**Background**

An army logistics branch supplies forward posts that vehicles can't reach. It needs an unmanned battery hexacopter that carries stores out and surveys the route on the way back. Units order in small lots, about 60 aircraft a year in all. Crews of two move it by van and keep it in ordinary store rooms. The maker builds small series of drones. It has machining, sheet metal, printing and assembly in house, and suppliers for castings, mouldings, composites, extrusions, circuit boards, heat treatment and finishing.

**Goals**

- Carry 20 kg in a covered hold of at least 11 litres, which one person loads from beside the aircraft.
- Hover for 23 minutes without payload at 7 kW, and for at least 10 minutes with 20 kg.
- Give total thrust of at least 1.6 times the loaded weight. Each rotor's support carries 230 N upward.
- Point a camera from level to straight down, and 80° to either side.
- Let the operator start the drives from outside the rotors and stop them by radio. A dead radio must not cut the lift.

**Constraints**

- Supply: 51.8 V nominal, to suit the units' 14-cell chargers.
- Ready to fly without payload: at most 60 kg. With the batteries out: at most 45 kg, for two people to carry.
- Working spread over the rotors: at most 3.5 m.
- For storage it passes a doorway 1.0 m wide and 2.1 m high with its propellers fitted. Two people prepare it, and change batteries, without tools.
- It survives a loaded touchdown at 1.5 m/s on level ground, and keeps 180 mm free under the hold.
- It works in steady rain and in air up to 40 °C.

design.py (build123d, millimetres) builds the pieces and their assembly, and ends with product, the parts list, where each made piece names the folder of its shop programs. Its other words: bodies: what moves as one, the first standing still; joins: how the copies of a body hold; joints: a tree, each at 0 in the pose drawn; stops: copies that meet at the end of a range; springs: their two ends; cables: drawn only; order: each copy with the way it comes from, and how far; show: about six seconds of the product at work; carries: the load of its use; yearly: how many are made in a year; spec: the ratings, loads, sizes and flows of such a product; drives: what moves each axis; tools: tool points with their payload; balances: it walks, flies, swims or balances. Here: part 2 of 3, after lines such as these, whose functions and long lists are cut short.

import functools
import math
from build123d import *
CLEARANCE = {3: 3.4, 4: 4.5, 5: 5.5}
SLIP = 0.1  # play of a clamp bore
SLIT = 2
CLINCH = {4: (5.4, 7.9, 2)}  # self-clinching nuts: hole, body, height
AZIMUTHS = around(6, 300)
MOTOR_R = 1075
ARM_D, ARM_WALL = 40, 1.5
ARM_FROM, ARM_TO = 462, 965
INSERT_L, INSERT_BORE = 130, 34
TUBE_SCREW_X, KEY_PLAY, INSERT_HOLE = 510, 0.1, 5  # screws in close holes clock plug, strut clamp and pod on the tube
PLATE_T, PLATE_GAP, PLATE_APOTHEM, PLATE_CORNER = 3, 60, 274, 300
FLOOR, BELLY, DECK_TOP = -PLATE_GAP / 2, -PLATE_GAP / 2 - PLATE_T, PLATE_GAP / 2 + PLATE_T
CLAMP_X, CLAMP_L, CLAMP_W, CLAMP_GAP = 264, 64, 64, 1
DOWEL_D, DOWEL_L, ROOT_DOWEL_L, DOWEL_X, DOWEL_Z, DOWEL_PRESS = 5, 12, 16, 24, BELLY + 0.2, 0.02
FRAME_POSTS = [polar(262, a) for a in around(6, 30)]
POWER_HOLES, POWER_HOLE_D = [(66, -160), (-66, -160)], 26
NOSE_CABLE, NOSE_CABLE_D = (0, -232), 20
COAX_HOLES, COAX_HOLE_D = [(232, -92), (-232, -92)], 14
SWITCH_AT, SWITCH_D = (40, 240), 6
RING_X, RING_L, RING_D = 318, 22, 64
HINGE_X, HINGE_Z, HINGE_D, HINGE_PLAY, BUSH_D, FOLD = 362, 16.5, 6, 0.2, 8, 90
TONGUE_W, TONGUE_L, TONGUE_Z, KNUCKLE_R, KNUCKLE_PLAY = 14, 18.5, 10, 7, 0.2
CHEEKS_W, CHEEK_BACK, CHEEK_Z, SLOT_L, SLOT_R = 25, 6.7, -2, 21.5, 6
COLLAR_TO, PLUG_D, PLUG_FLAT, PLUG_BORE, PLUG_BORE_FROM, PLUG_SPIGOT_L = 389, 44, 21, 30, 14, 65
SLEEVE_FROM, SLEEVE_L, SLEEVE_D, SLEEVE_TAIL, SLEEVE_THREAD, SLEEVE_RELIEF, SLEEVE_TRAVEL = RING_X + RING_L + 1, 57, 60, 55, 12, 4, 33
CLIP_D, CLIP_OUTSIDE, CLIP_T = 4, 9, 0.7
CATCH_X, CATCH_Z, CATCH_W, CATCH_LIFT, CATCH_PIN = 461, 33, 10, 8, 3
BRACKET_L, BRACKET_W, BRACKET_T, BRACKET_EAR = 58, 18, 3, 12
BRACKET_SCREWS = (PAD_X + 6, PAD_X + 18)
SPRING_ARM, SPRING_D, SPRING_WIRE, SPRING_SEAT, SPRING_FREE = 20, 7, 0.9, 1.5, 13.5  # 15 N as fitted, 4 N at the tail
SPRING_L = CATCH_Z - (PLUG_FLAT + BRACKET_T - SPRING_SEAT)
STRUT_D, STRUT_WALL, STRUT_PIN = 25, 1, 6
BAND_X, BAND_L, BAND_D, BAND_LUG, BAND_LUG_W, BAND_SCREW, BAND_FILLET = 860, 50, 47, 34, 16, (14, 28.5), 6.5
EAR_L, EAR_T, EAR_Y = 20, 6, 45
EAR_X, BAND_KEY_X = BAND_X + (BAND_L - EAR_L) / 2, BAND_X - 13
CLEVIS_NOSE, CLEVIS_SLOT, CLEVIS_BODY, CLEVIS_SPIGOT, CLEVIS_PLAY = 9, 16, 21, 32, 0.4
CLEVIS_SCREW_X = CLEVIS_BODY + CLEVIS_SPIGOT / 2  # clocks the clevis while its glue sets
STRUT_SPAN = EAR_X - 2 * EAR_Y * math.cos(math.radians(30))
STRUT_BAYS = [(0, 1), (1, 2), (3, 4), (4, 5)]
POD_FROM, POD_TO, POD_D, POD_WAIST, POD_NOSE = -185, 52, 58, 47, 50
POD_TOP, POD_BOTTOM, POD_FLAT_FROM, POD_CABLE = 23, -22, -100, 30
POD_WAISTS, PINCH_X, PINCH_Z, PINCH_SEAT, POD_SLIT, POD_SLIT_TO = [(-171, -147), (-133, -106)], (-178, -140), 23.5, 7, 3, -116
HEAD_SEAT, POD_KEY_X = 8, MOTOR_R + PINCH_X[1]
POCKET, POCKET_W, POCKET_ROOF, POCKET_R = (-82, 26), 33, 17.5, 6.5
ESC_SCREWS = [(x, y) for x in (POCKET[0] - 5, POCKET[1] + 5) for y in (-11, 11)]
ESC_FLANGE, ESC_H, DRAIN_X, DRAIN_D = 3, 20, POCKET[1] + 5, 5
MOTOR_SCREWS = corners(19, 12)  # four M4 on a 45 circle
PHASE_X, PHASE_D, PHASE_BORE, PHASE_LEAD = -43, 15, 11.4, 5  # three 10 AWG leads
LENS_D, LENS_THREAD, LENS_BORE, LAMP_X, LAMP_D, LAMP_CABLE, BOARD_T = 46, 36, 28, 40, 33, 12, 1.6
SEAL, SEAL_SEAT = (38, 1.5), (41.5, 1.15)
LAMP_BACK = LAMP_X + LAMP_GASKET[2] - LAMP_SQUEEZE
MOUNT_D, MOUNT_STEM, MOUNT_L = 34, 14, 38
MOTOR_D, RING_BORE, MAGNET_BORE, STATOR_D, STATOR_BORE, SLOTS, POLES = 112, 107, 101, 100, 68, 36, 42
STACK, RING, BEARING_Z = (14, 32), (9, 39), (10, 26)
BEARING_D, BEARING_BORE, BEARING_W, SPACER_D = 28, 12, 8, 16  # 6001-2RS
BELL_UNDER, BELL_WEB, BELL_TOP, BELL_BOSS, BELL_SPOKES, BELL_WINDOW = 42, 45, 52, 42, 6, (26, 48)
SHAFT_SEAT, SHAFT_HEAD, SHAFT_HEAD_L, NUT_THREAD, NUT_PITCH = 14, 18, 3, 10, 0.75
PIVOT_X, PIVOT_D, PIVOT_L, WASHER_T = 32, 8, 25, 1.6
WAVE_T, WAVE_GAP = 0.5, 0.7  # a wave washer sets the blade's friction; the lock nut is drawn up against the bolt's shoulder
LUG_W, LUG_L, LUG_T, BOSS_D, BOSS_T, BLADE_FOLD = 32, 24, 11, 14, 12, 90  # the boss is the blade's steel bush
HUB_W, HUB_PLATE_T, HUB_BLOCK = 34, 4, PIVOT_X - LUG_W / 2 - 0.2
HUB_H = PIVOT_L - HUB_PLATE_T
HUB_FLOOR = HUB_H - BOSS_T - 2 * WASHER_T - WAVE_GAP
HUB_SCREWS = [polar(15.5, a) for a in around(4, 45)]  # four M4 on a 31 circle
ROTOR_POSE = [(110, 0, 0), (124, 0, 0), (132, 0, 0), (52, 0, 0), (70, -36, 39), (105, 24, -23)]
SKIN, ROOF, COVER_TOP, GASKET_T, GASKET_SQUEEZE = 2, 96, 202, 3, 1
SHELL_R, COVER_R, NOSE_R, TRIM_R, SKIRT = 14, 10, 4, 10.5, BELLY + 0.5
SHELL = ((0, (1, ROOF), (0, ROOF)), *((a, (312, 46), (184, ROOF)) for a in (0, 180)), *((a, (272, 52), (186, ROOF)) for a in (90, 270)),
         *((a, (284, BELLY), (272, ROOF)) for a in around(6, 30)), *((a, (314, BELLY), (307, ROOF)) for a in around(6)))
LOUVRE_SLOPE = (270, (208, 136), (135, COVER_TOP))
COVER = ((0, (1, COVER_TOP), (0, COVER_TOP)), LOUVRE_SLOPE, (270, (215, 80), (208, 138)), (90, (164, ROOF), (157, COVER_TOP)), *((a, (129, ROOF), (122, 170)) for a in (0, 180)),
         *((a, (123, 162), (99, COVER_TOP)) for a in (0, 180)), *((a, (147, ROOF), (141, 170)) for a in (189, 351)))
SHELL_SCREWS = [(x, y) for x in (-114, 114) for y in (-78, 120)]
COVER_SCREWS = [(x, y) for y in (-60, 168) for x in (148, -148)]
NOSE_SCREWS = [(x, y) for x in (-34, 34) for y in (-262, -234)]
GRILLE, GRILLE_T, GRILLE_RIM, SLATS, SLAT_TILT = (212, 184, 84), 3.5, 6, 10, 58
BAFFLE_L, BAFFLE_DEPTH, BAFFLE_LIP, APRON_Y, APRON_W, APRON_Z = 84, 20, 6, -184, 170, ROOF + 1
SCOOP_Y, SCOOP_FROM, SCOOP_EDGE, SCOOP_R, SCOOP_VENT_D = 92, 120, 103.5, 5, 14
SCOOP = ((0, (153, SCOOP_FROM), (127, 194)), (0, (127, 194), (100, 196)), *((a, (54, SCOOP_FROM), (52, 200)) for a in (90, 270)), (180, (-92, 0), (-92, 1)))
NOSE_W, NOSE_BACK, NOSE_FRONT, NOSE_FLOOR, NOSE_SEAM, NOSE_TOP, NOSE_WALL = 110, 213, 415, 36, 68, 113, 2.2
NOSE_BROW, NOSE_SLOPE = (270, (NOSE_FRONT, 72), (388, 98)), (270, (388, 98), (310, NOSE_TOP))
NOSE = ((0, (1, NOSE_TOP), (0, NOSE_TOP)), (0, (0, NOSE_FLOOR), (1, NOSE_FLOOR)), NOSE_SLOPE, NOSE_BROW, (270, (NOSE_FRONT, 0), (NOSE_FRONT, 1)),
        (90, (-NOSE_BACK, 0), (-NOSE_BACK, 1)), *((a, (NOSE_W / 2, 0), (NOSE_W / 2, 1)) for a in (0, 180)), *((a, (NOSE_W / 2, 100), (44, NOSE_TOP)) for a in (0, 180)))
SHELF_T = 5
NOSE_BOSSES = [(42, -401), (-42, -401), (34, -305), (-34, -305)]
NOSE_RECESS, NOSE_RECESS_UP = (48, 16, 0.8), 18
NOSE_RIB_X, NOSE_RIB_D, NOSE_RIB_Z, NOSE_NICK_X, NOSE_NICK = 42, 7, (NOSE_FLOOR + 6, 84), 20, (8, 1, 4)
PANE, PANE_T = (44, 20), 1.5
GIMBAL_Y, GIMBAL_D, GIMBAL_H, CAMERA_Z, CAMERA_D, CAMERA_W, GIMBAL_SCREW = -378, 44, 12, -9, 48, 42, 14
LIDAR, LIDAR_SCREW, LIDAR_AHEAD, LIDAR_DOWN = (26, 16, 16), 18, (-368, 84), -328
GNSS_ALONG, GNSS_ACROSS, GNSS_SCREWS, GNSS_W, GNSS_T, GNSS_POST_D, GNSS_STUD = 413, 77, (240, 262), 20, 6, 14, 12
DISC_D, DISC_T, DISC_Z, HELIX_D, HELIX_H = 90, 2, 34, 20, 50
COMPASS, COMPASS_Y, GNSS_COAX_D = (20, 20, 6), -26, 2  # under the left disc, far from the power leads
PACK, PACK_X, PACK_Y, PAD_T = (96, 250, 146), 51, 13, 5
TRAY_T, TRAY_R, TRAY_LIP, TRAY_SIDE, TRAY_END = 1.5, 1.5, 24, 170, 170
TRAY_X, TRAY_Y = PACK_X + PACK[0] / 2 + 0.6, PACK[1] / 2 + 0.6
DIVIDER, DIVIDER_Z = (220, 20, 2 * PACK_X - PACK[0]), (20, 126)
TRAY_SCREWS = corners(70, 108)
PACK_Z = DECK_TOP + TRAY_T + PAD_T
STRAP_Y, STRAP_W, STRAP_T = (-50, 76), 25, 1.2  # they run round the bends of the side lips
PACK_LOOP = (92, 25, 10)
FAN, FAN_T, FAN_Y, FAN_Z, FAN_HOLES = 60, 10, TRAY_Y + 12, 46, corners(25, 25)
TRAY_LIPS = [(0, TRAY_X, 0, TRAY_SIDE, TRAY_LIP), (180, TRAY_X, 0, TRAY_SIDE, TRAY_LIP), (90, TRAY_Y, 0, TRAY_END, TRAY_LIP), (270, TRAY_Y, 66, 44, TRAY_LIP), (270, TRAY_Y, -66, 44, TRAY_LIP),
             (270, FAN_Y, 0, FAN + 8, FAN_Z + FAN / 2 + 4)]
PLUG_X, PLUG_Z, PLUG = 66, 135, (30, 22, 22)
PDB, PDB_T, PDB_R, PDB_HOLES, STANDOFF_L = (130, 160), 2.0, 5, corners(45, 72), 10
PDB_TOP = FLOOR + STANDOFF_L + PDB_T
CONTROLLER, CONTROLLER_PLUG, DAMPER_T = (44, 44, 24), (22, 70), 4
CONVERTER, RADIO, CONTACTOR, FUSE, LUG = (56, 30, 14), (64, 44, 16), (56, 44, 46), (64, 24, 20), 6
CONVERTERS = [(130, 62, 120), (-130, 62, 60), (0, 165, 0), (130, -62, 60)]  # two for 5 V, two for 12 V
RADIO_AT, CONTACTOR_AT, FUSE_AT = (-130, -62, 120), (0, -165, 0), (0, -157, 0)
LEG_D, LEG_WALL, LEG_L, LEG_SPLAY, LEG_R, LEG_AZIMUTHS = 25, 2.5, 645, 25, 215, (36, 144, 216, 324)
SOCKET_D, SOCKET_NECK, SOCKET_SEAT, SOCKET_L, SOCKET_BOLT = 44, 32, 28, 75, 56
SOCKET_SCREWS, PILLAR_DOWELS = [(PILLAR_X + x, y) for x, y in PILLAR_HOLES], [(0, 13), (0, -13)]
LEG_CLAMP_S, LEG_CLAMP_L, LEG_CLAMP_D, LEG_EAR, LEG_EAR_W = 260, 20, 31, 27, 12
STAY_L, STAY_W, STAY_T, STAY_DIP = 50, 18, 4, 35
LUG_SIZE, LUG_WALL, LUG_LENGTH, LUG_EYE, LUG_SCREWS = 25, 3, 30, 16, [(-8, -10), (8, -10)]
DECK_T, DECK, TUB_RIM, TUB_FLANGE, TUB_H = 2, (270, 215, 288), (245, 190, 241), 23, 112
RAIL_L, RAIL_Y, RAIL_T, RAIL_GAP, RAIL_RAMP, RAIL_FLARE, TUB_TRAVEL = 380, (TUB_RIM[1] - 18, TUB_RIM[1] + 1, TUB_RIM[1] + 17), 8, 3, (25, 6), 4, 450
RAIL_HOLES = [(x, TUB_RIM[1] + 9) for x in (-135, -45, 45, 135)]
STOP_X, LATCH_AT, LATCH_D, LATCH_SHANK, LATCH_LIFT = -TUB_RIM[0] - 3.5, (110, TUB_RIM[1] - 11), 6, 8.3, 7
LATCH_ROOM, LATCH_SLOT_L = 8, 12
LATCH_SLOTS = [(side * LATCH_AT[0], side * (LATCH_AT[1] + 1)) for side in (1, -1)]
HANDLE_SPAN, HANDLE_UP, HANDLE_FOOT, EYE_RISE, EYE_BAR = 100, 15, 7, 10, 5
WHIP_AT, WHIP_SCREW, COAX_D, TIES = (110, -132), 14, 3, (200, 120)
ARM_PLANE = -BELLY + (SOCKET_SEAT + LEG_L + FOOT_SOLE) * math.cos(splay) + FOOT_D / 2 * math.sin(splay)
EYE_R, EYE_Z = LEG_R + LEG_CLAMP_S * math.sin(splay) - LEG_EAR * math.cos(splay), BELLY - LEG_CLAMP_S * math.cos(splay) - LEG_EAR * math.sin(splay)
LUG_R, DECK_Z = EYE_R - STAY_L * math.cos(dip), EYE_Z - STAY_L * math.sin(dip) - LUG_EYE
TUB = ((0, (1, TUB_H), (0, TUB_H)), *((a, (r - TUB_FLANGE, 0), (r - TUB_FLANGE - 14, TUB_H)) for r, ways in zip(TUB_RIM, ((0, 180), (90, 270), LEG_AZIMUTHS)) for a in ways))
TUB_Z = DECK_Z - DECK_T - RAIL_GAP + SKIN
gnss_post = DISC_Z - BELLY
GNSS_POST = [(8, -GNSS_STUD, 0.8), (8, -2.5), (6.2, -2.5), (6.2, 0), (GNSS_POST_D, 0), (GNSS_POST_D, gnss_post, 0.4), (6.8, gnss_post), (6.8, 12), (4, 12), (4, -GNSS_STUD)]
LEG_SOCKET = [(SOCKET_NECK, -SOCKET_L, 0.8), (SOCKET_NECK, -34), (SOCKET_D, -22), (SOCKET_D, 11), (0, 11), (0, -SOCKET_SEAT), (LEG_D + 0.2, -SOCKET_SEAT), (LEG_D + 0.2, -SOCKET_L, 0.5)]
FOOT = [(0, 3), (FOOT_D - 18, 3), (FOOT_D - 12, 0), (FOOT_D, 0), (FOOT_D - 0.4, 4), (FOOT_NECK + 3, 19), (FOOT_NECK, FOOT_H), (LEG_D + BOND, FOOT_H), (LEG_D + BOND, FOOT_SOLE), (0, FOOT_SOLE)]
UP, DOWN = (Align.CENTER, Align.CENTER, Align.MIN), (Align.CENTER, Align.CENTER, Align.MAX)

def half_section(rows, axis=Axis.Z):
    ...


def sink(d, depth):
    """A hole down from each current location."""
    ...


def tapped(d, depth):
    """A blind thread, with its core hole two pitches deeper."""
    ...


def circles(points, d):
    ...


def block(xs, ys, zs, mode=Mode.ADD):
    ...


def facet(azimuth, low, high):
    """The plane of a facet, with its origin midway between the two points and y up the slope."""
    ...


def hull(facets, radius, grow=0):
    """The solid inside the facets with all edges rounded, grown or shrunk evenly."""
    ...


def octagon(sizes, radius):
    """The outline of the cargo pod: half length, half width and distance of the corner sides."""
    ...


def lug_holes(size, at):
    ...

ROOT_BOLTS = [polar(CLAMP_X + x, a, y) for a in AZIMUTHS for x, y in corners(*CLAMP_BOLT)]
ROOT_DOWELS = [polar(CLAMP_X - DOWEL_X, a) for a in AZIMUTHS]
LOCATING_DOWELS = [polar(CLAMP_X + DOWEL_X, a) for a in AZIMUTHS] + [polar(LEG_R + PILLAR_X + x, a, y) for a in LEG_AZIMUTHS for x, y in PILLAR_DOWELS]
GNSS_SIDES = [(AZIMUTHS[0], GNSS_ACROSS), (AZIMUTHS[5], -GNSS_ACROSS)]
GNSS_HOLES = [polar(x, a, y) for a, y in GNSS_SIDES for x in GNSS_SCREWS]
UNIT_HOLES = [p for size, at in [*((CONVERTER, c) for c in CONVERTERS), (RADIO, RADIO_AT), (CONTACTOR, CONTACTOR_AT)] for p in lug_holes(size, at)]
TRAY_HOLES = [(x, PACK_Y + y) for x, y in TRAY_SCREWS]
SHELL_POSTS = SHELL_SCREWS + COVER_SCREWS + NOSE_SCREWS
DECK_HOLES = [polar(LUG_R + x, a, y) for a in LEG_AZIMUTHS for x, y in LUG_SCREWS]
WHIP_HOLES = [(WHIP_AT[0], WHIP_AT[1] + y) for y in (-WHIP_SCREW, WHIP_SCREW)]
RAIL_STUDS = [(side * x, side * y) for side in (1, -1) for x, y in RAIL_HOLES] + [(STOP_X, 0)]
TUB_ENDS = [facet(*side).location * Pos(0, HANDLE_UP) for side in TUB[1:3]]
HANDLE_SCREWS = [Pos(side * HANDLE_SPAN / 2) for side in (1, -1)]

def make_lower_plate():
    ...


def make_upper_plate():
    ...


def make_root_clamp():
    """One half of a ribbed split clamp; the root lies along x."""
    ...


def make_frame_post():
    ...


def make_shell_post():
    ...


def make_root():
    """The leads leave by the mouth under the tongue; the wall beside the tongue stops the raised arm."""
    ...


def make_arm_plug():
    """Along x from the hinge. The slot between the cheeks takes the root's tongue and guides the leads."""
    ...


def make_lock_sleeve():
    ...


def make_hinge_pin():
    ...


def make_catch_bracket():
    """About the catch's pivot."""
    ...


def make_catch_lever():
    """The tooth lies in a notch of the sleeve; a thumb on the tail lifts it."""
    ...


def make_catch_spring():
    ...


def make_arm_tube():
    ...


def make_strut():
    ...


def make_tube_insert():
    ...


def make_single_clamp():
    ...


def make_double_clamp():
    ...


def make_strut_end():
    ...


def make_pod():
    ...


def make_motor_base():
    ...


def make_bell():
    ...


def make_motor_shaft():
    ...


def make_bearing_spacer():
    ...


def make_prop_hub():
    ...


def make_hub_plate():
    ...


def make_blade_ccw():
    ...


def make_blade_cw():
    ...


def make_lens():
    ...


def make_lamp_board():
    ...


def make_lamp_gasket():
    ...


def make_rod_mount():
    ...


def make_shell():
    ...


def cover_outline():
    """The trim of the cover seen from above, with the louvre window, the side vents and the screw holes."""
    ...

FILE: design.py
def make_cover():
    lift = GASKET_T - GASKET_SQUEEZE
    with BuildPart() as cover:
        add(hull(COVER, COVER_R))
        add(hull(SHELL, SHELL_R, lift + SKIN))
        add(hull(COVER, COVER_R, -SKIN), mode=Mode.SUBTRACT)
        add(hull(SHELL, SHELL_R, lift), mode=Mode.SUBTRACT)
        extrude(cover_outline(), amount=2 * COVER_TOP, mode=Mode.INTERSECT)
    return cover.part


def make_cover_gasket():
    """Keeps rain off the sides and the back; the front is open to the louvres."""
    with BuildPart() as gasket:
        with BuildSketch():
            with Locations((0, 30)):
                RectangleRounded(292, 302, 8)
            with Locations(*COVER_SCREWS):
                RectangleRounded(18, 24, 6)
            RectangleRounded(264, 334, 8, mode=Mode.SUBTRACT)
            circles(COVER_SCREWS, CLEARANCE[4])
        extrude(amount=GASKET_T)
    return gasket.part


def make_grille():
    wide, narrow, length = (size / 2 for size in GRILLE)
    step = 2 * (length - GRILLE_RIM - 1) / SLATS
    with BuildPart() as grille:
        with BuildSketch() as frame:
            Polygon((-wide, -length), (wide, -length), (narrow, length), (-narrow, length), align=None)
            fillet(frame.vertices(), 5)
        extrude(amount=GRILLE_T)
        for k in range(SLATS):
            y = (k - (SLATS - 1) / 2) * step
            half = (wide + narrow) / 2 - (wide - narrow) / 2 * y / length - GRILLE_RIM - 1
            with Locations(Pos(0, y, GRILLE_T / 2) * Rot(SLAT_TILT, 0, 0)):
                Box(2 * half, 1.8, 4 * GRILLE_T, mode=Mode.SUBTRACT)
    return grille.part


def make_rain_baffle():
    """A trough behind the louvres. Air and water leave by its ends, and the water falls on the shell ahead of the bay; the apron backs the notch over the nose."""
    slope, half = facet(*LOUVRE_SLOPE), BAFFLE_L / 2
    wide, narrow = (size / 2 - 2 for size in GRILLE[:2])
    with BuildPart() as baffle:
        with BuildSketch(slope.offset(-BAFFLE_DEPTH)):
            Polygon((-wide, -half), (wide, -half), (narrow, half), (-narrow, half), align=None)
        extrude(amount=BAFFLE_DEPTH)
        with BuildSketch(slope.offset(SKIN - BAFFLE_DEPTH)):
            Polygon((SKIN - wide, SKIN - half), (wide - SKIN, SKIN - half), (narrow - SKIN, half - SKIN), (SKIN - narrow, half - SKIN), align=None)
            with Locations((0, SKIN - half)):
                Rectangle(2 * wide, BAFFLE_LIP, align=(Align.CENTER, Align.MIN))
        extrude(amount=BAFFLE_DEPTH, mode=Mode.SUBTRACT)
        with BuildSketch(slope.offset(SKIN + BAFFLE_LIP - BAFFLE_DEPTH)):
            Rectangle(2 * wide, BAFFLE_L - 2 * SKIN)
        extrude(amount=BAFFLE_DEPTH, mode=Mode.SUBTRACT)
        with BuildPart():
            block((-APRON_W / 2, APRON_W / 2), (APRON_Y - SKIN, APRON_Y), (APRON_Z, COVER_TOP))
            split(bisect_by=slope.offset(SKIN / 2 - BAFFLE_DEPTH), keep=Keep.BOTTOM)
        add(hull(COVER, COVER_R, -SKIN - 0.05), mode=Mode.INTERSECT)
    return baffle.part


def make_scoop():
    """A hood over a side vent of the cover, open below."""
    with BuildPart() as scoop:
        add(hull(SCOOP, SCOOP_R))
        add(hull(SCOOP, SCOOP_R, -SKIN), mode=Mode.SUBTRACT)
        split(bisect_by=Plane.XY.offset(SCOOP_FROM))
        split(bisect_by=Plane.YZ.offset(SCOOP_EDGE))
        with Locations((0, -SCOOP_Y)):
            add(hull(COVER, COVER_R, 0.05), mode=Mode.SUBTRACT)
    return scoop.part


def nose_outside():
    """Two ribs run down the front across the seam."""
    with BuildPart() as nose:
        add(hull(NOSE, NOSE_R))
        with Locations(*[(side * NOSE_RIB_X, 1.5 - NOSE_FRONT, NOSE_RIB_Z[0]) for side in (1, -1)]):
            Cylinder(NOSE_RIB_D / 2, NOSE_RIB_Z[1] - NOSE_RIB_Z[0], align=UP)
        split(bisect_by=facet(*NOSE_BROW).offset(2), keep=Keep.BOTTOM)
        with Locations(*[(side * NOSE_NICK_X, -NOSE_FRONT, NOSE_SEAM) for side in (1, -1)]):
            Box(NOSE_NICK[0], 2 * NOSE_NICK[1], NOSE_NICK[2], align=UP, mode=Mode.SUBTRACT)
        with BuildSketch(facet(*NOSE_SLOPE)):
            with Locations((0, NOSE_RECESS_UP)):
                RectangleRounded(*NOSE_RECESS[:2], 3)
        extrude(amount=-NOSE_RECESS[2], mode=Mode.SUBTRACT)
    return nose.part


def make_nose_top():
    brow = facet(*NOSE_BROW)
    with BuildPart() as nose:
        add(nose_outside())
        add(hull(NOSE, NOSE_R, -NOSE_WALL), mode=Mode.SUBTRACT)
        split(bisect_by=Plane.XY.offset(NOSE_SEAM))
        with BuildPart() as bosses:
            with Locations(*[(x, y, NOSE_FLOOR + NOSE_WALL) for x, y in NOSE_BOSSES]):
                Cylinder(4, NOSE_TOP, align=UP)
                Cylinder(1.15, 12, align=UP, mode=Mode.SUBTRACT)
            add(hull(NOSE, NOSE_R, -1), mode=Mode.INTERSECT)
        add(hull(SHELL, SHELL_R, 0.8), mode=Mode.SUBTRACT)
        with BuildSketch(brow):
            RectangleRounded(PANE[0] + 0.4, PANE[1] + 0.4, 3.2)
        extrude(amount=-1, mode=Mode.SUBTRACT)
        with BuildSketch(brow):
            RectangleRounded(PANE[0] - 5, PANE[1] - 5, 2)
        extrude(amount=-2 * NOSE_WALL, mode=Mode.SUBTRACT)
    return nose.part


def make_nose_tray():
    """The lower half of the nose. Its shelf lies on four posts that rise through the shell."""
    floor, shelf = NOSE_FLOOR + NOSE_WALL, ROOF - SKIN
    with BuildPart() as tray:
        add(nose_outside())
        add(hull(NOSE, NOSE_R, -NOSE_WALL), mode=Mode.SUBTRACT)
        split(bisect_by=Plane.XY.offset(NOSE_SEAM), keep=Keep.BOTTOM)
        with BuildSketch(Plane.YZ.offset(42), Plane.YZ.offset(-45)):
            Polygon((-360, floor - 1), (-224, floor - 1), (-224, shelf + SHELF_T), (-280, shelf + SHELF_T), align=None)
        extrude(amount=3)
        block((-45, 45), (-272, -224), (shelf, shelf + SHELF_T))
        block((-24, 24), (LIDAR_AHEAD[0], LIDAR_AHEAD[0] + 8), (floor - 1, LIDAR_AHEAD[1] + 8))
        add(hull(SHELL, SHELL_R, 0.8), mode=Mode.SUBTRACT)
        with Locations(*[(x, y, shelf + SHELF_T) for x, y in NOSE_SCREWS]):
            sink(CLEARANCE[4], SHELF_T)
        with Locations(Plane.XY.offset(floor)):
            with Locations(*NOSE_BOSSES, (GIMBAL_SCREW, GIMBAL_Y), (-GIMBAL_SCREW, GIMBAL_Y)):
                sink(CLEARANCE[3], NOSE_WALL)
            with Locations((0, GIMBAL_Y)):
                sink(12, NOSE_WALL)
            with Locations((0, LIDAR_DOWN)):
                Box(LIDAR[0] + 1, LIDAR[1] + 1, NOSE_WALL, align=DOWN, mode=Mode.SUBTRACT)
        for x in (-LIDAR_SCREW, LIDAR_SCREW):
            with Locations((x, LIDAR_DOWN, floor + 8)):
                Cylinder(3.5, 9, align=DOWN)
                sink(2.3, 9)
            with Locations(Plane((x, *LIDAR_AHEAD), z_dir=(0, -1, 0))):
                sink(2.3, 8)
    return tray.part


def make_pane():
    with BuildPart() as pane:
        with BuildSketch():
            RectangleRounded(*PANE, 3)
        extrude(amount=PANE_T)
    return pane.part


# Satellite antennas, battery tray and board


def make_gnss_arm():
    with BuildPart() as strip:
        with BuildSketch():
            with Locations(((GNSS_SCREWS[0] - GNSS_ALONG) / 2, 0)):
                SlotCenterToCenter(GNSS_ALONG - GNSS_SCREWS[0], GNSS_W)
            circles([(x - GNSS_ALONG, 0) for x in GNSS_SCREWS], CLEARANCE[4])
            circles([(0, 0)], 8.4)
        extrude(amount=GNSS_T)
    return strip.part


def make_gnss_post():
    with BuildPart() as stalk:
        revolve(half_section(GNSS_POST), Axis.Z)
        with Locations((0, 0, gnss_post)):
            tapped(8, 12)
    return stalk.part


def make_ground_disc():
    return make_ring(8.4, DISC_D, DISC_T)


def tray_lip(half, rise):
    """The section of a bend and its flange, with the flange's inner face at half."""
    outer = TRAY_R + TRAY_T
    with BuildSketch() as lip:
        with Locations((half - TRAY_R, outer)):
            Circle(outer)
            Circle(TRAY_R, mode=Mode.SUBTRACT)
            Rectangle(outer, outer, align=(Align.MIN, Align.MAX), mode=Mode.INTERSECT)
        with Locations((half, outer)):
            Rectangle(TRAY_T, rise - outer, align=Align.MIN)
    return lip.sketch


def make_battery_tray():
    """Five lips locate the packs; a sixth stands clear of them and carries the fan."""
    with BuildPart() as tray:
        with BuildSketch():
            RectangleRounded(2 * (TRAY_X - TRAY_R), 2 * (TRAY_Y - TRAY_R), 4)
            Rectangle(TRAY_LIPS[-1][3], FAN_Y - TRAY_R, align=(Align.CENTER, Align.MAX))
            circles(TRAY_SCREWS, CLEARANCE[4])
        extrude(amount=TRAY_T)
        for azimuth, half, along, width, rise in TRAY_LIPS:
            extrude(tray_lip(half, rise).moved(Rot(0, 0, azimuth) * Pos(0, along) * Rot(90, 0, 0)), amount=width / 2, both=True)
        with BuildSketch(Plane((0, -FAN_Y, FAN_Z), (1, 0, 0), (0, -1, 0))):
            Circle(FAN / 2 - 3)
            with Locations(*FAN_HOLES):
                Circle(1.5)
        extrude(amount=TRAY_T, mode=Mode.SUBTRACT)
    return tray.part


def make_battery_pad():
    with BuildPart() as pad:
        with BuildSketch():
            RectangleRounded(2 * TRAY_X - 8, 2 * TRAY_Y - 8, 4)
            circles(TRAY_SCREWS, 12)
        extrude(amount=PAD_T)
    return pad.part


def make_divider():
    """Keeps the air gap between the packs open."""
    return make_pad(*DIVIDER)


def make_power_board():
    with BuildPart() as board:
        with BuildSketch():
            RectangleRounded(*PDB, PDB_R)
            circles(PDB_HOLES, 3.2)
        extrude(amount=PDB_T)
    return board.part


# Legs and cargo pod


def make_leg_socket():
    """Along the leg; its top is cut level to lie against the belly."""
    with BuildPart() as socket:
        revolve(half_section(LEG_SOCKET), Axis.Z)
        belly = Plane(Rot(0, LEG_SPLAY, 0))
        split(bisect_by=belly, keep=Keep.BOTTOM)
        with Locations(belly):
            with Locations(*SOCKET_SCREWS):
                tapped(5, 12)
        with Locations((0, 0, -SOCKET_BOLT)):
            Cylinder(CLEARANCE[4] / 2, SOCKET_D, rotation=(90, 0, 0), mode=Mode.SUBTRACT)
    return socket.part


def make_foot():
    with BuildPart() as foot:
        revolve(half_section(FOOT), Axis.Z)
    return foot.part


def make_leg_clamp():
    with BuildPart() as clamp:
        with BuildSketch() as plan:
            Circle(LEG_CLAMP_D / 2)
            Rectangle(LEG_EAR + 8, LEG_EAR_W, align=(Align.MAX, Align.CENTER))
            fillet([v for v in plan.vertices() if -LEG_CLAMP_D / 2 < v.X < -1], 4.5)
            Circle((LEG_D + SLIP) / 2, mode=Mode.SUBTRACT)
            Rectangle(2 * LEG_EAR, SLIT, align=(Align.MAX, Align.CENTER), mode=Mode.SUBTRACT)
        extrude(amount=LEG_CLAMP_L / 2, both=True)
        with Locations((-LEG_EAR, 0, 0)):
            Cylinder(CLEARANCE[5] / 2, LEG_EAR_W, rotation=(90, 0, 0), mode=Mode.SUBTRACT)
    return clamp.part


def make_stay():
    with BuildPart() as stay:
        with BuildSketch():
            with Locations((-STAY_L / 2, 0)):
                SlotCenterToCenter(STAY_L, STAY_W)
            circles([(0, 0), (-STAY_L, 0)], CLEARANCE[5])
        extrude(amount=STAY_T)
    return stay.part


def make_deck_lug():
    face = LEG_EAR_W / 2
    with BuildPart() as lug:
        block((-LUG_LENGTH / 2, LUG_LENGTH / 2), (face - LUG_SIZE, face), (0, LUG_WALL))
        block((-LUG_LENGTH / 2, LUG_LENGTH / 2), (face - LUG_WALL, face), (0, LUG_SIZE))
        with Locations(*[(x, y, LUG_WALL) for x, y in LUG_SCREWS]):
            sink(CLEARANCE[4], LUG_WALL)
        with Locations(Plane((0, face, LUG_EYE), z_dir=(0, 1, 0))):
            sink(CLEARANCE[5], LUG_WALL)
    return lug.part


def make_cargo_deck():
    with BuildPart() as deck:
        with BuildSketch():
            add(octagon(DECK, 10))
            circles(DECK_HOLES + RAIL_STUDS, 4)
            circles(WHIP_HOLES, 3)
            circles([LATCH_AT], LATCH_SHANK)
        extrude(amount=DECK_T)
    return deck.part


def rail_land():
    """What lies against the deck; it falls back at each end to lead the flange in."""
    end, start = RAIL_L / 2, RAIL_L / 2 - 2 * RAIL_RAMP[0]
    half = [(start, RAIL_Y[1]), (end, RAIL_Y[1] + RAIL_FLARE), (end, RAIL_Y[2])]
    return half + [(-x, y) for x, y in half[::-1]]


def make_tub_rail():
    """Its top is at z = 0. The flange lies on the lip, which a ramp leads up to."""
    with BuildPart() as rail:
        with BuildSketch(Plane.XZ.offset(-RAIL_Y[0])):
            half = [(RAIL_L / 2, -RAIL_T), (RAIL_L / 2, -RAIL_RAMP[1]), (RAIL_L / 2 - RAIL_RAMP[0], 0)]
            Polygon(*half, *[(-x, z) for x, z in half[::-1]], align=None)
        extrude(amount=RAIL_Y[0] - RAIL_Y[2])
        with BuildSketch():
            Rectangle(2 * RAIL_L, 2 * RAIL_Y[2])
            Polygon(*rail_land(), align=None, mode=Mode.SUBTRACT)
        extrude(amount=-RAIL_GAP, mode=Mode.SUBTRACT)
        with Locations(*RAIL_HOLES):
            sink(CLEARANCE[4], RAIL_T)
        with Locations(LATCH_AT):
            sink(LATCH_ROOM, RAIL_T)
    return rail.part


def tub_flange():
    """Seen from below."""
    with BuildSketch() as flange:
        add(octagon(TUB_RIM, 20))
        with Locations(*[(x, -y) for x, y in LATCH_SLOTS]):
            SlotOverall(LATCH_SLOT_L, LATCH_ROOM, rotation=90, mode=Mode.SUBTRACT)
    return flange.sketch


def make_cargo_tub():
    """Bottom up, as it is formed."""
    with BuildPart() as tub:
        extrude(tub_flange(), amount=SKIN)
        add(hull(TUB, SHELL_R))
        add(hull(TUB, SHELL_R, -SKIN), mode=Mode.SUBTRACT)
        split(bisect_by=Plane.XY)
        with Locations(*[end * screw for end in TUB_ENDS for screw in HANDLE_SCREWS]):
            Cylinder(CLEARANCE[4] / 2, 4 * SKIN, mode=Mode.SUBTRACT)
    return tub.part


# Bought pieces


def make_ring(bore, outside, thickness):
    with BuildPart() as ring:
        Cylinder(outside / 2, thickness, align=UP)
        Hole(bore / 2)
    return ring.part


def make_screw(d, length, button=False):
    """ISO 4762, or ISO 7380 with a button head."""
    across, high = (1.9 * d, 0.55 * d) if button else ({3: 5.5, 4: 7, 5: 8.5}[d], d)
    crown = [(across, 0.15 * high), (0.9 * across, 0.4 * high), (0.45 * across, high)] if button else [(across, high, 0.1 * d)]
    with BuildPart() as screw:
        revolve(half_section([(0, -length), (d, -length, 0.12 * d), (d, 0), (across, 0), *crown, (0, high)]), Axis.Z)
        with BuildSketch(Plane.XY.offset(high)):
            RegularPolygon(d * (0.3 if button else 0.4), 6, major_radius=False)
        extrude(amount=-0.55 * high, mode=Mode.SUBTRACT)
    return screw.part


def make_nut(d, flats, height, collar=0):
    with BuildPart() as nut:
        with BuildSketch():
            RegularPolygon(flats / 2, 6, major_radius=False)
        extrude(amount=height)
        revolve(half_section([(0, 0), (1.2 * flats, 0, 0.1 * flats), (1.2 * flats, height, 0.1 * flats), (0, height)]), Axis.Z, mode=Mode.INTERSECT)
        if collar:
            Cylinder(0.47 * flats, collar, align=UP)
        Hole(d / 2)
    return nut.part


def make_round(*rows):
    with BuildPart() as piece:
        revolve(half_section(rows), Axis.Z)
    return piece.part


def make_clinch_nut(d):
    shank, body, high = CLINCH[d]
    return make_round((d, -0.9), (shank, -0.9), (shank, 0), (body, 0), (body, high), (d, high))


def make_stud(d, length):
    """A flush-head clinch stud."""
    return make_round((0, 0), (d, 0), (d, length, 0.12 * d), (0, length))


def make_dowel(d, length):
    return make_round((0, 0), (d, 0, 0.1 * d), (d, length, 0.1 * d), (0, length))


def make_cable_tie():
    """Round a leg and the lead that lies on it."""
    with BuildPart() as tie:
        with BuildSketch():
            for grow, mode in ((1, Mode.ADD), (0, Mode.SUBTRACT)):
                Circle(LEG_D / 2 + grow, mode=mode)
                with Locations((-LEG_D / 2, 0)):
                    SlotCenterToCenter(COAX_D, COAX_D + 2 * grow, mode=mode)
        extrude(amount=1.8, both=True)
    return tie.part


def make_e_clip():
    with BuildPart() as clip:
        add(make_ring(CLIP_D, CLIP_OUTSIDE, CLIP_T))
        block((0, CLIP_OUTSIDE), (-1.7, 1.7), (0, CLIP_T), Mode.SUBTRACT)
    return clip.part


def make_lens_seal():
    with BuildPart() as seal:
        Torus(sum(SEAL) / 2, SEAL[1] / 2)
    return seal.part


def make_grommet(hole):
    """The lips, which fold to pass the hole"""
    bore, lip = hole - 5, round(1.13 * hole)
    return make_round((bore, -2), (lip, -2, 0.8), (lip, 0), (hole, 0), (hole, PLATE_T), (lip, PLATE_T), (lip, PLATE_T + 2, 0.8), (bore, PLATE_T + 2))


def make_standoff():
    with BuildPart() as standoff:
        add(make_nut(3, 5.5, STANDOFF_L))
        Cylinder(1.5, 2, align=UP)
        Cylinder(1.5, 5, align=DOWN)
    return standoff.part


def make_stator():
    """A stack of 36 teeth, each with its coil."""
    high = STACK[1] - STACK[0]
    with BuildPart() as stator:
        add(make_ring(STATOR_BORE, STATOR_BORE + 7, high))
        with PolarLocations(STATOR_BORE / 2 + 3, SLOTS):
            block((0, 10.5), (-2.8, 2.8), (-3.5, high + 3.5))
            block((10.5, (STATOR_D - STATOR_BORE) / 2 - 3.15), (-3.5, 3.5), (0, high))
    return stator.part


def make_magnet_ring():
    with BuildPart() as ring:
        add(make_ring(RING_BORE, MOTOR_D, RING[1] - RING[0]))
        with PolarLocations(MAGNET_BORE / 2, POLES):
            block((0, 4), (-3, 3), (STACK[0] - RING[0] - 1, STACK[1] - RING[0] + 1))
    return ring.part


def make_speed_controller():
    """A potted board on a finned plate, which closes the pod from below."""
    with BuildPart() as esc:
        with BuildSketch():
            with Locations((sum(POCKET) / 2, 0)):
                RectangleRounded(POCKET[1] - POCKET[0] + 20, POCKET_W + 4, 4)
            circles(ESC_SCREWS, CLEARANCE[3])
            circles([(DRAIN_X, 0)], DRAIN_D)
        extrude(amount=-ESC_FLANGE)
        with BuildSketch():
            with Locations((sum(POCKET) / 2 + 10, 0)):
                RectangleRounded(POCKET[1] - POCKET[0] - 22, POCKET_W - 2, 6)
        extrude(amount=ESC_H)
        with BuildSketch(Plane.XZ.offset(-1)):
            Polygon((-81, -ESC_FLANGE), (-66, -12), (2, -12), (10, -ESC_FLANGE), align=None)
        fin = extrude(amount=2, mode=Mode.PRIVATE)
        with GridLocations(0, 5.5, 1, 7):
            add(fin)
    return esc.part


def make_box(size):
    """A cased unit with a lug at each end."""
    with BuildPart() as unit:
        with BuildSketch():
            RectangleRounded(*size[:2], 3)
        extrude(amount=size[2])
        with BuildSketch():
            SlotCenterToCenter(size[0] + 2 * LUG, 10)
            circles(lug_holes(size, (0, 0, 0)), CLEARANCE[3])
        extrude(amount=2)
    return unit.part


def make_pad(length, width, height):
    with BuildPart() as pad:
        with BuildSketch():
            RectangleRounded(length, width, 3)
        extrude(amount=height)
    return pad.part

def make_battery():
    """A lifting loop lies on its top, between the straps."""
    length, width, rise = PACK_LOOP
    with BuildPart() as pack:
        Box(*PACK, align=UP)
        fillet(pack.edges().filter_by(Axis.Y), 6)
        with Locations(*[(x, -PACK[1] / 2, PLUG_Z - PACK_Z) for x in (PACK_X - PLUG_X, PLUG_X - PACK_X)]):
            Box(PLUG[0] - 8, 24, PLUG[2] - 10, mode=Mode.SUBTRACT)
        with BuildSketch(Plane.YZ):
            with Locations((0, PACK[2])):
                RectangleRounded(length, 2 * rise, rise - 1)
                RectangleRounded(length - 4, 2 * rise - 4, rise - 3, mode=Mode.SUBTRACT)
        extrude(amount=width / 2, both=True)
    return pack.part


def make_battery_plug():
    with BuildPart() as plug:
        Box(*PLUG, align=(Align.CENTER, Align.MAX, Align.CENTER))
        Box(PLUG[0] - 7.94, 11, PLUG[2] - 9.94, align=(Align.CENTER, Align.MIN, Align.CENTER))
    return plug.part


def make_strap():
    """A loop of webbing round both packs and under the tray."""
    low, half, high = TRAY_X + TRAY_T, PACK_X + PACK[0] / 2, PACK_Z + PACK[2] - DECK_TOP
    side = [(low, 0), (low, TRAY_LIP + 1), (half, high - 40), (half, high)]
    with BuildPart() as strap:
        with BuildSketch(Plane.XZ) as loop:
            Polygon(*side, *[(-x, z) for x, z in side[::-1]], align=None)
            fillet(loop.vertices().group_by(Axis.Y)[-1], 6)
            fillet(loop.vertices().group_by(Axis.Y)[0], TRAY_R + TRAY_T)
            inside = loop.sketch_local
            offset(amount=STRAP_T)
            add(inside, mode=Mode.SUBTRACT)
        extrude(amount=STRAP_W / 2, both=True)
        block((-16, 16), (-15, 15), (high + 0.5, high + 7))
    return strap.part


def make_tub_handle():
    """A bowed strap between two threaded end caps."""
    with BuildPart() as handle:
        with BuildSketch(Plane.XZ):
            RectangleRounded(HANDLE_SPAN - 10, 56, 22)
            RectangleRounded(HANDLE_SPAN - 18, 48, 18, mode=Mode.SUBTRACT)
        extrude(amount=10, both=True)
        split(bisect_by=Plane.XY)
        with Locations(*HANDLE_SCREWS):
            Box(16, 22, HANDLE_FOOT + 3, align=UP)
            Cylinder(2, HANDLE_FOOT + 2, align=UP, mode=Mode.SUBTRACT)
    return handle.part


def make_lashing_eye():
    """A bar for the cargo strap on a plate that backs the handle's screws."""
    with BuildPart() as eye:
        with BuildSketch():
            RectangleRounded(HANDLE_SPAN + 14, 22, 5)
            with Locations(*HANDLE_SCREWS):
                Circle(CLEARANCE[4] / 2, mode=Mode.SUBTRACT)
        extrude(amount=1.5)
        with GridLocations(STRAP_W + 6, 0, 2, 1):
            Box(3, 8, EYE_RISE + 4, align=UP)
        with Locations((0, 0, EYE_RISE)):
            Cylinder(EYE_BAR / 2, STRAP_W + 6, rotation=(0, 90, 0))
    return eye.part


def make_cargo_strap(span):
    """A loop through both lashing eyes, drawn up as it is in the empty tub."""
    with BuildPart() as strap:
        with BuildSketch(Plane.XZ):
            SlotCenterToCenter(span, EYE_BAR + 2 * STRAP_T)
            SlotCenterToCenter(span, EYE_BAR, mode=Mode.SUBTRACT)
        extrude(amount=STRAP_W / 2, both=True)
        block((-16, 16), (-15, 15), (EYE_BAR / 2 + 0.5, EYE_BAR / 2 + 7))
    return strap.part


def make_latch_body():
    """Its knurled shank is clinched into the deck."""
    knurl = LATCH_SHANK + 0.1
    return make_round((LATCH_D + 0.1, -DECK_T), (knurl, -DECK_T, 0.2), (knurl, 0), (12, 0), (12, 14, 0.5), (LATCH_D + 0.1, 14))


def make_latch_pin():
    tip = 1 - DECK_T - LATCH_LIFT
    return make_round((0, tip), (LATCH_D, tip, 1), (LATCH_D, 14), (12, 14), (12, 20), (18, 23), (18, 27, 1), (0, 27))


def make_fan():
    with BuildPart() as fan:
        with BuildSketch():
            RectangleRounded(FAN, FAN, 4)
            Circle(FAN / 2 - 2, mode=Mode.SUBTRACT)
            Circle(12)
            with PolarLocations(20, 7):
                Rectangle(22, 1.5, rotation=25)
            circles(FAN_HOLES, CLEARANCE[3])
        extrude(amount=FAN_T)
    return fan.part


def make_switch():
    with BuildPart() as switch:
        block((-6.5, 6.5), (-4, 4), (-13, -3))
        block((-5, 5), (-0.4, 0.4), (-18, -13))
        add(make_round((0, -3), (SWITCH_D, -3), (SWITCH_D, 5), (2.7, 5), (3.2, 14.5), (0, 14.5)))
    return switch.part


def make_lidar():
    """It looks along +z from its mounting face."""
    with BuildPart() as lidar:
        add(make_pad(*LIDAR))
        with BuildSketch():
            SlotCenterToCenter(2 * LIDAR_SCREW, 8)
            circles([(LIDAR_SCREW, 0), (-LIDAR_SCREW, 0)], 3.2)
        extrude(amount=2)
        with Locations((6, 0, LIDAR[2]), (-6, 0, LIDAR[2])):
            sink(9, 1)
    return lidar.part


def make_gimbal_base():
    with BuildPart() as base:
        Cylinder(GIMBAL_D / 2, GIMBAL_H, align=DOWN)
        with Locations((GIMBAL_SCREW, 0), (-GIMBAL_SCREW, 0)):
            sink(3, 7)
        with Locations((0, 0, 5 - GIMBAL_H)):
            sink(12.1, 5)
    return base.part


def make_gimbal_yoke():
    """About the camera's centre."""
    top, cheek = NOSE_FLOOR - GIMBAL_H - 0.2 - CAMERA_Z, CAMERA_W / 2 + 0.2
    with BuildPart() as yoke:
        with BuildSketch(Plane.YZ):
            Circle(17)
            Rectangle(34, top, align=(Align.CENTER, Align.MIN))
        extrude(amount=cheek + 8, both=True)
        fillet(yoke.edges().filter_by(Axis.Y).group_by(Axis.Z)[-1], 6)
        block((-cheek, cheek), (-20, 20), (-20, top - 5), Mode.SUBTRACT)
        Cylinder(5.05, CAMERA_W + 9, rotation=(0, 90, 0), mode=Mode.SUBTRACT)
        with Locations((0, 0, top)):
            Cylinder(6, 5, align=UP)
    return yoke.part


def make_camera():
    with BuildPart() as camera:
        Cylinder(CAMERA_D / 2, CAMERA_W, rotation=(0, 90, 0))
        fillet(camera.edges().filter_by(GeomType.CIRCLE), 9)
        Cylinder(5, CAMERA_W + 8, rotation=(0, 90, 0))
        with Locations(Plane((0, -CAMERA_D / 2 + 0.5, 0), z_dir=(0, -1, 0))):
            Cylinder(13, 10, align=DOWN)
            Cylinder(13, 2, align=UP, mode=Mode.SUBTRACT)
            sink(20, 3)
    return camera.part


def make_whip():
    """A whip aerial that lies along the deck on a swivel foot."""
    with BuildPart() as whip:
        with BuildSketch():
            SlotCenterToCenter(2 * WHIP_SCREW, 12, rotation=90)
            circles([(0, WHIP_SCREW), (0, -WHIP_SCREW)], CLEARANCE[3])
        extrude(amount=2)
        Cylinder(9, 22, align=UP)
        with Locations(Pos(0, 0, 13) * Rot(0, -90, 0)):
            add(make_round((0, 0), (15, 0), (15, 150, 2), (5, 150), (5, 272), (8, 272), (8, 284, 2), (0, 284)))
    return whip.part


# Where the copies stand

BODY = Pos(0, 0, ARM_PLANE)
FLIP, TO_X, TO_Y, FROM_Y = Rot(180, 0, 0), Rot(0, 90, 0), Rot(-90, 0, 0), Rot(90, 0, 0)
ARMS = [BODY * Rot(0, 0, a) for a in AZIMUTHS]
HINGES = [arm * Pos(HINGE_X, 0, HINGE_Z) for arm in ARMS]
CATCHES = [arm * Pos(CATCH_X, 0, CATCH_Z) for arm in ARMS]
BANDS = [arm * Pos(BAND_X) * Rot(roll, 0, 0) for arm, roll in zip(ARMS, (-90, 0, 90) * 2)]
PODS = [arm * Pos(MOTOR_R) for arm in ARMS]
MOTORS = [pod * Pos(0, 0, POD_TOP) for pod in PODS]
ROTORS = [motor * Rot(0, 0, pose[0] - a) for motor, pose, a in zip(MOTORS, ROTOR_POSE, AZIMUTHS)]
PIVOTS = [rotor * Rot(0, 0, a) * Pos(PIVOT_X, 0, BELL_TOP) for rotor in ROTORS for a in (0, 180)]
SWINGS = [swing for pose in ROTOR_POSE for swing in pose[1:]]
BLADES = [pivot * Pos(0, 0, HUB_FLOOR + WASHER_T + BOSS_T / 2) * Rot(0, 0, swing) for pivot, swing in zip(PIVOTS, SWINGS)]
LENSES = [pod * Pos(LAMP_BACK + BOARD_T) * TO_X for pod in PODS]
STRUTS = [ARMS[a] * Pos(EAR_X, EAR_Y) * Rot(0, 0, 120) for a, _ in STRUT_BAYS]
CLEVISES = [end for strut in STRUTS for end in (strut, strut * Pos(STRUT_SPAN) * Rot(0, 0, 180))]
SPOKES = [BODY * Rot(0, 0, a) for a in LEG_AZIMUTHS]
LEGS = [spoke * Pos(LEG_R, 0, BELLY) * Rot(0, -LEG_SPLAY, 0) for spoke in SPOKES]
EYES = [[spoke * Pos(r, 0, z) for spoke in SPOKES] for r, z in ((EYE_R, EYE_Z), (LUG_R, DECK_Z + LUG_EYE))]
MASTS = [BODY * Rot(0, 0, a) * Pos(GNSS_ALONG, y) for a, y in GNSS_SIDES]
MOUNT = PODS[0] * Pos(DRAIN_X, 0, POD_BOTTOM - ESC_FLANGE)
BROW, LOUVRES = BODY * facet(*NOSE_BROW).location, BODY * facet(*LOUVRE_SLOPE).location
LIDARS = [BODY * Pos(0, *LIDAR_AHEAD) * FROM_Y, BODY * Pos(0, LIDAR_DOWN, NOSE_FLOOR + NOSE_WALL + 10) * FLIP]
GIMBAL = BODY * Pos(0, GIMBAL_Y, CAMERA_Z)
FAN_PLACE = BODY * Pos(0, PACK_Y - FAN_Y - TRAY_T, DECK_TOP + FAN_Z) * FROM_Y
PACK_FRONT = PACK_Y - PACK[1] / 2
STAY_FACE = LEG_EAR_W / 2 + STAY_T
BAND_KEYS = [[band * Rot(a - 90, 0, 0) * Pos(BAND_KEY_X - BAND_X, 0, BAND_D / 2) for a in ears] for band, ears in zip(BANDS, ((90,), (0, 180), (90,)) * 2)]
TUB_PLACE, LATCH = BODY * Pos(0, 0, TUB_Z) * FLIP, BODY * Pos(*LATCH_AT, DECK_Z)
HANDLES = [TUB_PLACE * end for end in TUB_ENDS]
LASHINGS = [handle * Pos(0, 0, -SKIN) * FLIP for handle in HANDLES]
LASHING_BAR = (LASHINGS[0] * Pos(0, 0, EYE_RISE)).position


def on(frames, piece, *places):
    """Copies of the piece in each of the frames, at each of the places."""
    return [frame * place * piece for frame in frames for place in places or [Pos()]]


def level(points, z, piece, turn=Rot()):
    """Copies of the piece at these points of the body's plan."""
    return [BODY * Pos(x, y, z) * turn * piece for x, y in points]


def stood(at, z):
    return BODY * Pos(at[0], at[1], z) * Rot(0, 0, at[2])


if __name__ == "__main__":
    lens, double_clamp, single_clamp = make_lens(), make_double_clamp(), make_single_clamp()
    nut4, nut5 = make_nut(4, 7, 3.2, 5), make_nut(5, 8, 4.7, 6.2)
    button4, clinch4 = make_screw(4, 10, True), make_clinch_nut(4)
    tapping = make_round((0, -9.5), (0.6, -9.5), (2.9, -7.2), (2.9, 0), (5.5, 0), (5.5, 1.3), (3.6, 2.4), (0, 2.4))
    assembly = Compound(children=[
        BODY * Pos(0, 0, BELLY) * make_lower_plate(),  # Lower plate-1
        BODY * Pos(0, 0, -FLOOR) * make_upper_plate(),  # Upper plate-1
        *on(ARMS, make_root_clamp(), Pos(CLAMP_X) * FLIP, Pos(CLAMP_X)),  # Root clamp
        *level(ROOT_BOLTS, DECK_TOP, make_screw(5, 75)),  # Root bolt
        *level(ROOT_BOLTS, BELLY, nut5, FLIP),  # Root nut
        *level(FRAME_POSTS, FLOOR, make_frame_post()),  # Frame post
        *level(FRAME_POSTS, BELLY, button4, FLIP),  # Belly screw
        *level(FRAME_POSTS, DECK_TOP, button4),  # Plate screw
        *level(SHELL_POSTS, DECK_TOP, make_shell_post()),  # Shell post
        *level(SHELL_POSTS, -FLOOR, button4, FLIP),  # Post screw
        *on(ARMS, make_root(), Pos(RING_X)),  # Root
        *level(ROOT_DOWELS, DOWEL_Z, make_dowel(DOWEL_D, ROOT_DOWEL_L)),  # Root dowel
        *level(LOCATING_DOWELS, DOWEL_Z, make_dowel(DOWEL_D, DOWEL_L)),  # Locating dowel
        *on(HINGES, make_ring(HINGE_D + 0.02, BUSH_D + 0.05, TONGUE_W), Pos(0, -TONGUE_W / 2) * TO_Y),  # Hinge bush
        *on(HINGES, make_hinge_pin(), Pos(0, -CHEEKS_W / 2) * TO_Y),  # Hinge pin
        *on(HINGES, make_e_clip(), Pos(0, CHEEKS_W / 2 + 0.125) * TO_Y * Rot(0, 0, 90)),  # Hinge clip
        *on(ARMS, make_arm_plug(), Pos(HINGE_X)),  # Arm plug
        *on(ARMS, make_lock_sleeve(), Pos(SLEEVE_FROM)),  # Lock sleeve
        *on(CATCHES, make_catch_bracket()),  # Catch bracket
        *on(ARMS, make_screw(3, 8, True), *[Pos(x, 0, PLUG_FLAT + BRACKET_T) for x in BRACKET_SCREWS]),  # Bracket screw
        *on(CATCHES, make_catch_lever()),  # Catch lever
        *on(CATCHES, make_dowel(CATCH_PIN, BRACKET_W), Pos(0, -BRACKET_W / 2) * TO_Y),  # Catch pin
        *on(CATCHES, make_catch_spring(), Pos(SPRING_ARM, 0, -SPRING_L)),  # Catch spring
        *on(ARMS, make_arm_tube(), Pos(ARM_FROM)),  # Arm tube
        *on(ARMS, make_screw(4, 6, True), Pos(TUBE_SCREW_X, ARM_D / 2) * TO_Y, Pos(TUBE_SCREW_X, -ARM_D / 2) * FROM_Y),  # Tube screw
        *on(ARMS, make_tube_insert(), Pos(ARM_TO - INSERT_L)),  # Tube insert
        *on([BANDS[k] for k in (0, 2, 3, 5)], single_clamp),  # Single clamp
        *on([BANDS[k] for k in (1, 4)], double_clamp),  # Double clamp
        *on(BANDS, make_screw(4, 14), *[Pos(side * BAND_SCREW[0], 1 - BAND_LUG_W / 2, -BAND_SCREW[1]) * FROM_Y for side in (-1, 1)]),  # Clamp screw
        *on([key for keys in BAND_KEYS for key in keys], make_screw(4, 6, True)),  # Clamp key screw
        *on(STRUTS, make_strut(), Pos(CLEVIS_BODY) * TO_Y),  # Strut
        *on(CLEVISES, make_screw(3, 5, True), Pos(CLEVIS_SCREW_X, 0, -STRUT_D / 2) * FLIP),  # Strut screw
        *on(CLEVISES, make_strut_end()),  # Strut end
        *on(CLEVISES, make_round((0, -30), (STRUT_PIN, -30, 1), (STRUT_PIN, 0), (11, 0), (9, 4), (12, 8, 0.5), (5, 8), (5, 10), (0, 10)), Pos(0, 0, STRUT_D / 2)),  # Strut pin
        *on(PODS, make_pod()),  # Pod
        *on(PODS, make_screw(4, 20), *[Pos(x, -PINCH_SEAT, PINCH_Z) * FROM_Y for x in PINCH_X]),  # Pinch screw
        *on(ARMS, make_screw(4, 12, True), Pos(POD_KEY_X, POD_D / 2) * TO_Y, Pos(POD_KEY_X, -POD_D / 2) * FROM_Y),  # Pod key screw
        *on(PODS, make_speed_controller(), Pos(0, 0, POD_BOTTOM)),  # Speed controller
        *[pod * Pos(x, y, POD_BOTTOM - ESC_FLANGE) * FLIP * screw for screw in [make_screw(3, 10)] for k, pod in enumerate(PODS) for x, y in ESC_SCREWS[: 4 if k else 2]],  # Controller screw
        MOUNT * make_rod_mount(),  # Rod mount-1
        *on([MOUNT], make_screw(3, 14), *[Pos(0, y, -4) * FLIP for _, y in ESC_SCREWS[2:]]),  # Mount screw
        MOUNT * Pos(0, 0, -MOUNT_L) * FLIP * make_round((0, -9), (8, -9, 0.8), (8, 0), (14, 0), (14, 22), (12, 24), (11, 96, 2), (0, 96)),  # Rod antenna-1
        *on(PODS, make_ring(PHASE_BORE, PHASE_D + 0.4, POD_TOP - POCKET_ROOF), Pos(PHASE_X, 0, POCKET_ROOF)),  # Phase bush
        *on(PODS, make_lamp_gasket(), Pos(LAMP_X) * TO_X),  # Lamp gasket
        *on(PODS, make_lamp_board(), Pos(LAMP_BACK) * TO_X),  # Lamp board
        *on(PODS, make_lens_seal(), Pos(POD_TO - SEAL_SEAT[1] / 2) * TO_X),  # Lens seal
        *on(LENSES[:5], lens),  # Lens
        LENSES[5] * lens,  # Green lens-1
        *on(MOTORS, make_motor_base()),  # Motor base
        *on(PODS, make_screw(4, 12), *[Pos(x, y, POCKET_ROOF) * FLIP for x, y in MOTOR_SCREWS]),  # Motor screw
        *on(MOTORS, make_stator(), Pos(0, 0, STACK[0])),  # Stator
        *on(MOTORS, make_ring(17.7, BEARING_D, BEARING_W), *[Pos(0, 0, z) for z in BEARING_Z]),  # Bearing outer
        *on(ROTORS, make_ring(BEARING_BORE, 17.1, BEARING_W), *[Pos(0, 0, z) for z in BEARING_Z]),  # Bearing inner
        *on(ROTORS, make_bearing_spacer(), *[Pos(0, 0, z + BEARING_W) for z in BEARING_Z]),  # Bearing spacer
        *on(ROTORS, make_motor_shaft()),  # Motor shaft
        *on(ROTORS, make_nut(NUT_THREAD, 16, 5), Pos(0, 0, BEARING_Z[0] - 5)),  # Shaft nut
        *on(ROTORS, make_bell()),  # Bell
        *on(ROTORS, make_magnet_ring(), Pos(0, 0, RING[0])),  # Magnet ring
        *on(ROTORS, make_prop_hub(), Pos(0, 0, BELL_TOP)),  # Prop hub
        *on(ROTORS, make_hub_plate(), Pos(0, 0, BELL_TOP + HUB_H)),  # Hub plate
        *on(ROTORS, make_screw(4, 35), *[Pos(x, y, BELL_TOP + HUB_H + HUB_PLATE_T) for x, y in HUB_SCREWS]),  # Hub screw
        *on(PIVOTS, make_round((0, -5.5), (13, -5.5, 0.5), (13, 0), (PIVOT_D, 0), (PIVOT_D, PIVOT_L), (6, PIVOT_L), (6, PIVOT_L + 11, 0.6), (0, PIVOT_L + 11))),  # Pivot bolt
        *on(PIVOTS, make_ring(6.4, 12, WASHER_T), Pos(0, 0, HUB_H + HUB_PLATE_T)),  # Pivot washer
        *on(PIVOTS, make_nut(6, 10, 5.2, 7), Pos(0, 0, HUB_H + HUB_PLATE_T + WASHER_T)),  # Pivot nut
        *on(PIVOTS, make_ring(8.4, 16, WASHER_T), Pos(0, 0, HUB_FLOOR), Pos(0, 0, HUB_H - WAVE_GAP - WASHER_T)),  # Blade washer
        *on(PIVOTS, make_ring(8.4, 16, WAVE_T), Pos(0, 0, HUB_H - WAVE_GAP)),  # Wave washer
        *on([b for k, b in enumerate(BLADES) if k % 4 < 2], make_blade_cw()),  # Blade CW
        *on([b for k, b in enumerate(BLADES) if k % 4 > 1], make_blade_ccw()),  # Blade CCW
        BODY * make_shell(),  # Shell-1
        *level(SHELL_SCREWS, ROOF, button4),  # Shell screw
        BODY * Pos(0, 0, ROOF) * make_cover_gasket(),  # Cover gasket-1
        BODY * make_cover(),  # Cover-1
        *level(COVER_SCREWS, ROOF + GASKET_T - GASKET_SQUEEZE + SKIN, make_round((0, -12), (4, -12, 0.5), (4, 0), (16, 0, 0.4), (16, 3.5, 0.4), (0, 3.5))),  # Cover screw
        LOUVRES * make_grille(),  # Grille-1
        BODY * make_rain_baffle(),  # Rain baffle-1
        *on([BODY * Pos(0, SCOOP_Y)], make_scoop(), Rot(0, 0, 0), Rot(0, 0, 180)),  # Scoop
        BODY * make_nose_tray(),  # Nose tray-1
        *level(NOSE_SCREWS, ROOF - SKIN + SHELF_T, make_screw(4, 12, True)),  # Shelf screw
        BODY * make_nose_top(),  # Nose top-1
        *level(NOSE_BOSSES, NOSE_FLOOR, tapping, FLIP),  # Nose screw
        BROW * Pos(0, 0, -1) * make_pane(),  # Pane-1
        *on(LIDARS, make_lidar()),  # Rangefinder
        *on(LIDARS[:1], tapping, Pos(LIDAR_SCREW, 0, 2), Pos(-LIDAR_SCREW, 0, 2)),  # Rangefinder screw
        *on(LIDARS[1:], tapping, Pos(LIDAR_SCREW) * FLIP, Pos(-LIDAR_SCREW) * FLIP),  # Rangefinder screw
        BODY * Pos(0, GIMBAL_Y, NOSE_FLOOR) * make_gimbal_base(),  # Gimbal base-1
        GIMBAL * make_gimbal_yoke(),  # Gimbal yoke-1
        GIMBAL * make_camera(),  # Camera-1
        *level([(GIMBAL_SCREW, GIMBAL_Y), (-GIMBAL_SCREW, GIMBAL_Y)], NOSE_FLOOR + NOSE_WALL, make_screw(3, 8)),  # Gimbal screw
        *on(MASTS, make_gnss_arm(), Pos(0, 0, BELLY - GNSS_T)),  # GNSS arm
        *level(GNSS_HOLES, BELLY - GNSS_T, make_screw(4, 12, True), FLIP),  # GNSS screw
        *level(GNSS_HOLES, FLOOR, clinch4),  # Belly nut
        *on(MASTS, make_gnss_post(), Pos(0, 0, BELLY)),  # GNSS post
        *on(MASTS, make_nut(8, 13, 4), Pos(0, 0, BELLY - GNSS_T) * FLIP),  # GNSS nut
        *on(MASTS, make_ground_disc(), Pos(0, 0, DISC_Z)),  # Ground disc
        MASTS[1] * Pos(0, COMPASS_Y, DISC_Z) * FLIP * make_pad(*COMPASS),  # Compass-1
        *on(MASTS, make_round((0, -10), (8, -10, 0.8), (8, 0), (HELIX_D, 0), (HELIX_D, HELIX_H, 1.5), (0, HELIX_H)), Pos(0, 0, DISC_Z + DISC_T)),  # GNSS antenna
        *level(PDB_HOLES, FLOOR, make_standoff()),  # Standoff
        BODY * Pos(0, 0, PDB_TOP - PDB_T) * make_power_board(),  # Power board-1
        *level(PDB_HOLES, PDB_TOP, make_screw(3, 8)),  # Board screw
        BODY * Pos(0, 0, PDB_TOP) * make_pad(CONTROLLER[0] - 4, CONTROLLER[1] - 4, DAMPER_T),  # Damper-1
        BODY * Pos(0, 0, PDB_TOP + DAMPER_T) * make_pad(*CONTROLLER),  # Flight controller-1
        *on([stood(at, FLOOR) for at in CONVERTERS[:2]], make_box(CONVERTER)),  # Converter 5 V
        *on([stood(at, FLOOR) for at in CONVERTERS[2:]], make_box(CONVERTER)),  # Converter 12 V
        stood(RADIO_AT, FLOOR) * make_box(RADIO),  # Radio-1
        stood(CONTACTOR_AT, FLOOR) * make_box(CONTACTOR),  # Contactor-1
        stood(FUSE_AT, DECK_TOP) * make_box(FUSE),  # Main fuse-1
        *level(UNIT_HOLES, FLOOR + 2, make_screw(3, 5)),  # Unit screw
        *level(lug_holes(FUSE, FUSE_AT), DECK_TOP + 2, make_screw(3, 5)),  # Fuse screw
        BODY * Pos(*SWITCH_AT, BELLY) * FLIP * make_switch(),  # Arming switch-1
        BODY * Pos(*SWITCH_AT, BELLY) * FLIP * make_nut(SWITCH_D, 10, 3.2),  # Switch nut-1
        *level(COAX_HOLES, BELLY, make_grommet(COAX_HOLE_D)),  # Small grommet
        *level([*POWER_HOLES, NOSE_CABLE], -FLOOR, make_grommet(POWER_HOLE_D)),  # Large grommet
        BODY * Pos(0, PACK_Y, DECK_TOP) * make_battery_tray(),  # Battery tray-1
        *level(TRAY_HOLES, DECK_TOP + TRAY_T, make_screw(4, 8, True)),  # Tray screw
        *level(TRAY_HOLES, -FLOOR, clinch4, FLIP),  # Tray nut
        BODY * Pos(0, PACK_Y, DECK_TOP + TRAY_T) * make_battery_pad(),  # Battery pad-1
        *level([(PACK_X, PACK_Y), (-PACK_X, PACK_Y)], PACK_Z, make_battery()),  # Battery
        *[BODY * Pos(-DIVIDER[2] / 2, PACK_Y, PACK_Z + z) * Rot(0, 90, 90) * make_divider() for z in DIVIDER_Z],  # Divider
        *level([(PLUG_X, PACK_FRONT), (-PLUG_X, PACK_FRONT)], PLUG_Z, make_battery_plug()),  # Battery plug
        *level([(0, y) for y in STRAP_Y], DECK_TOP, make_strap()),  # Strap
        FAN_PLACE * make_fan(),  # Fan-1
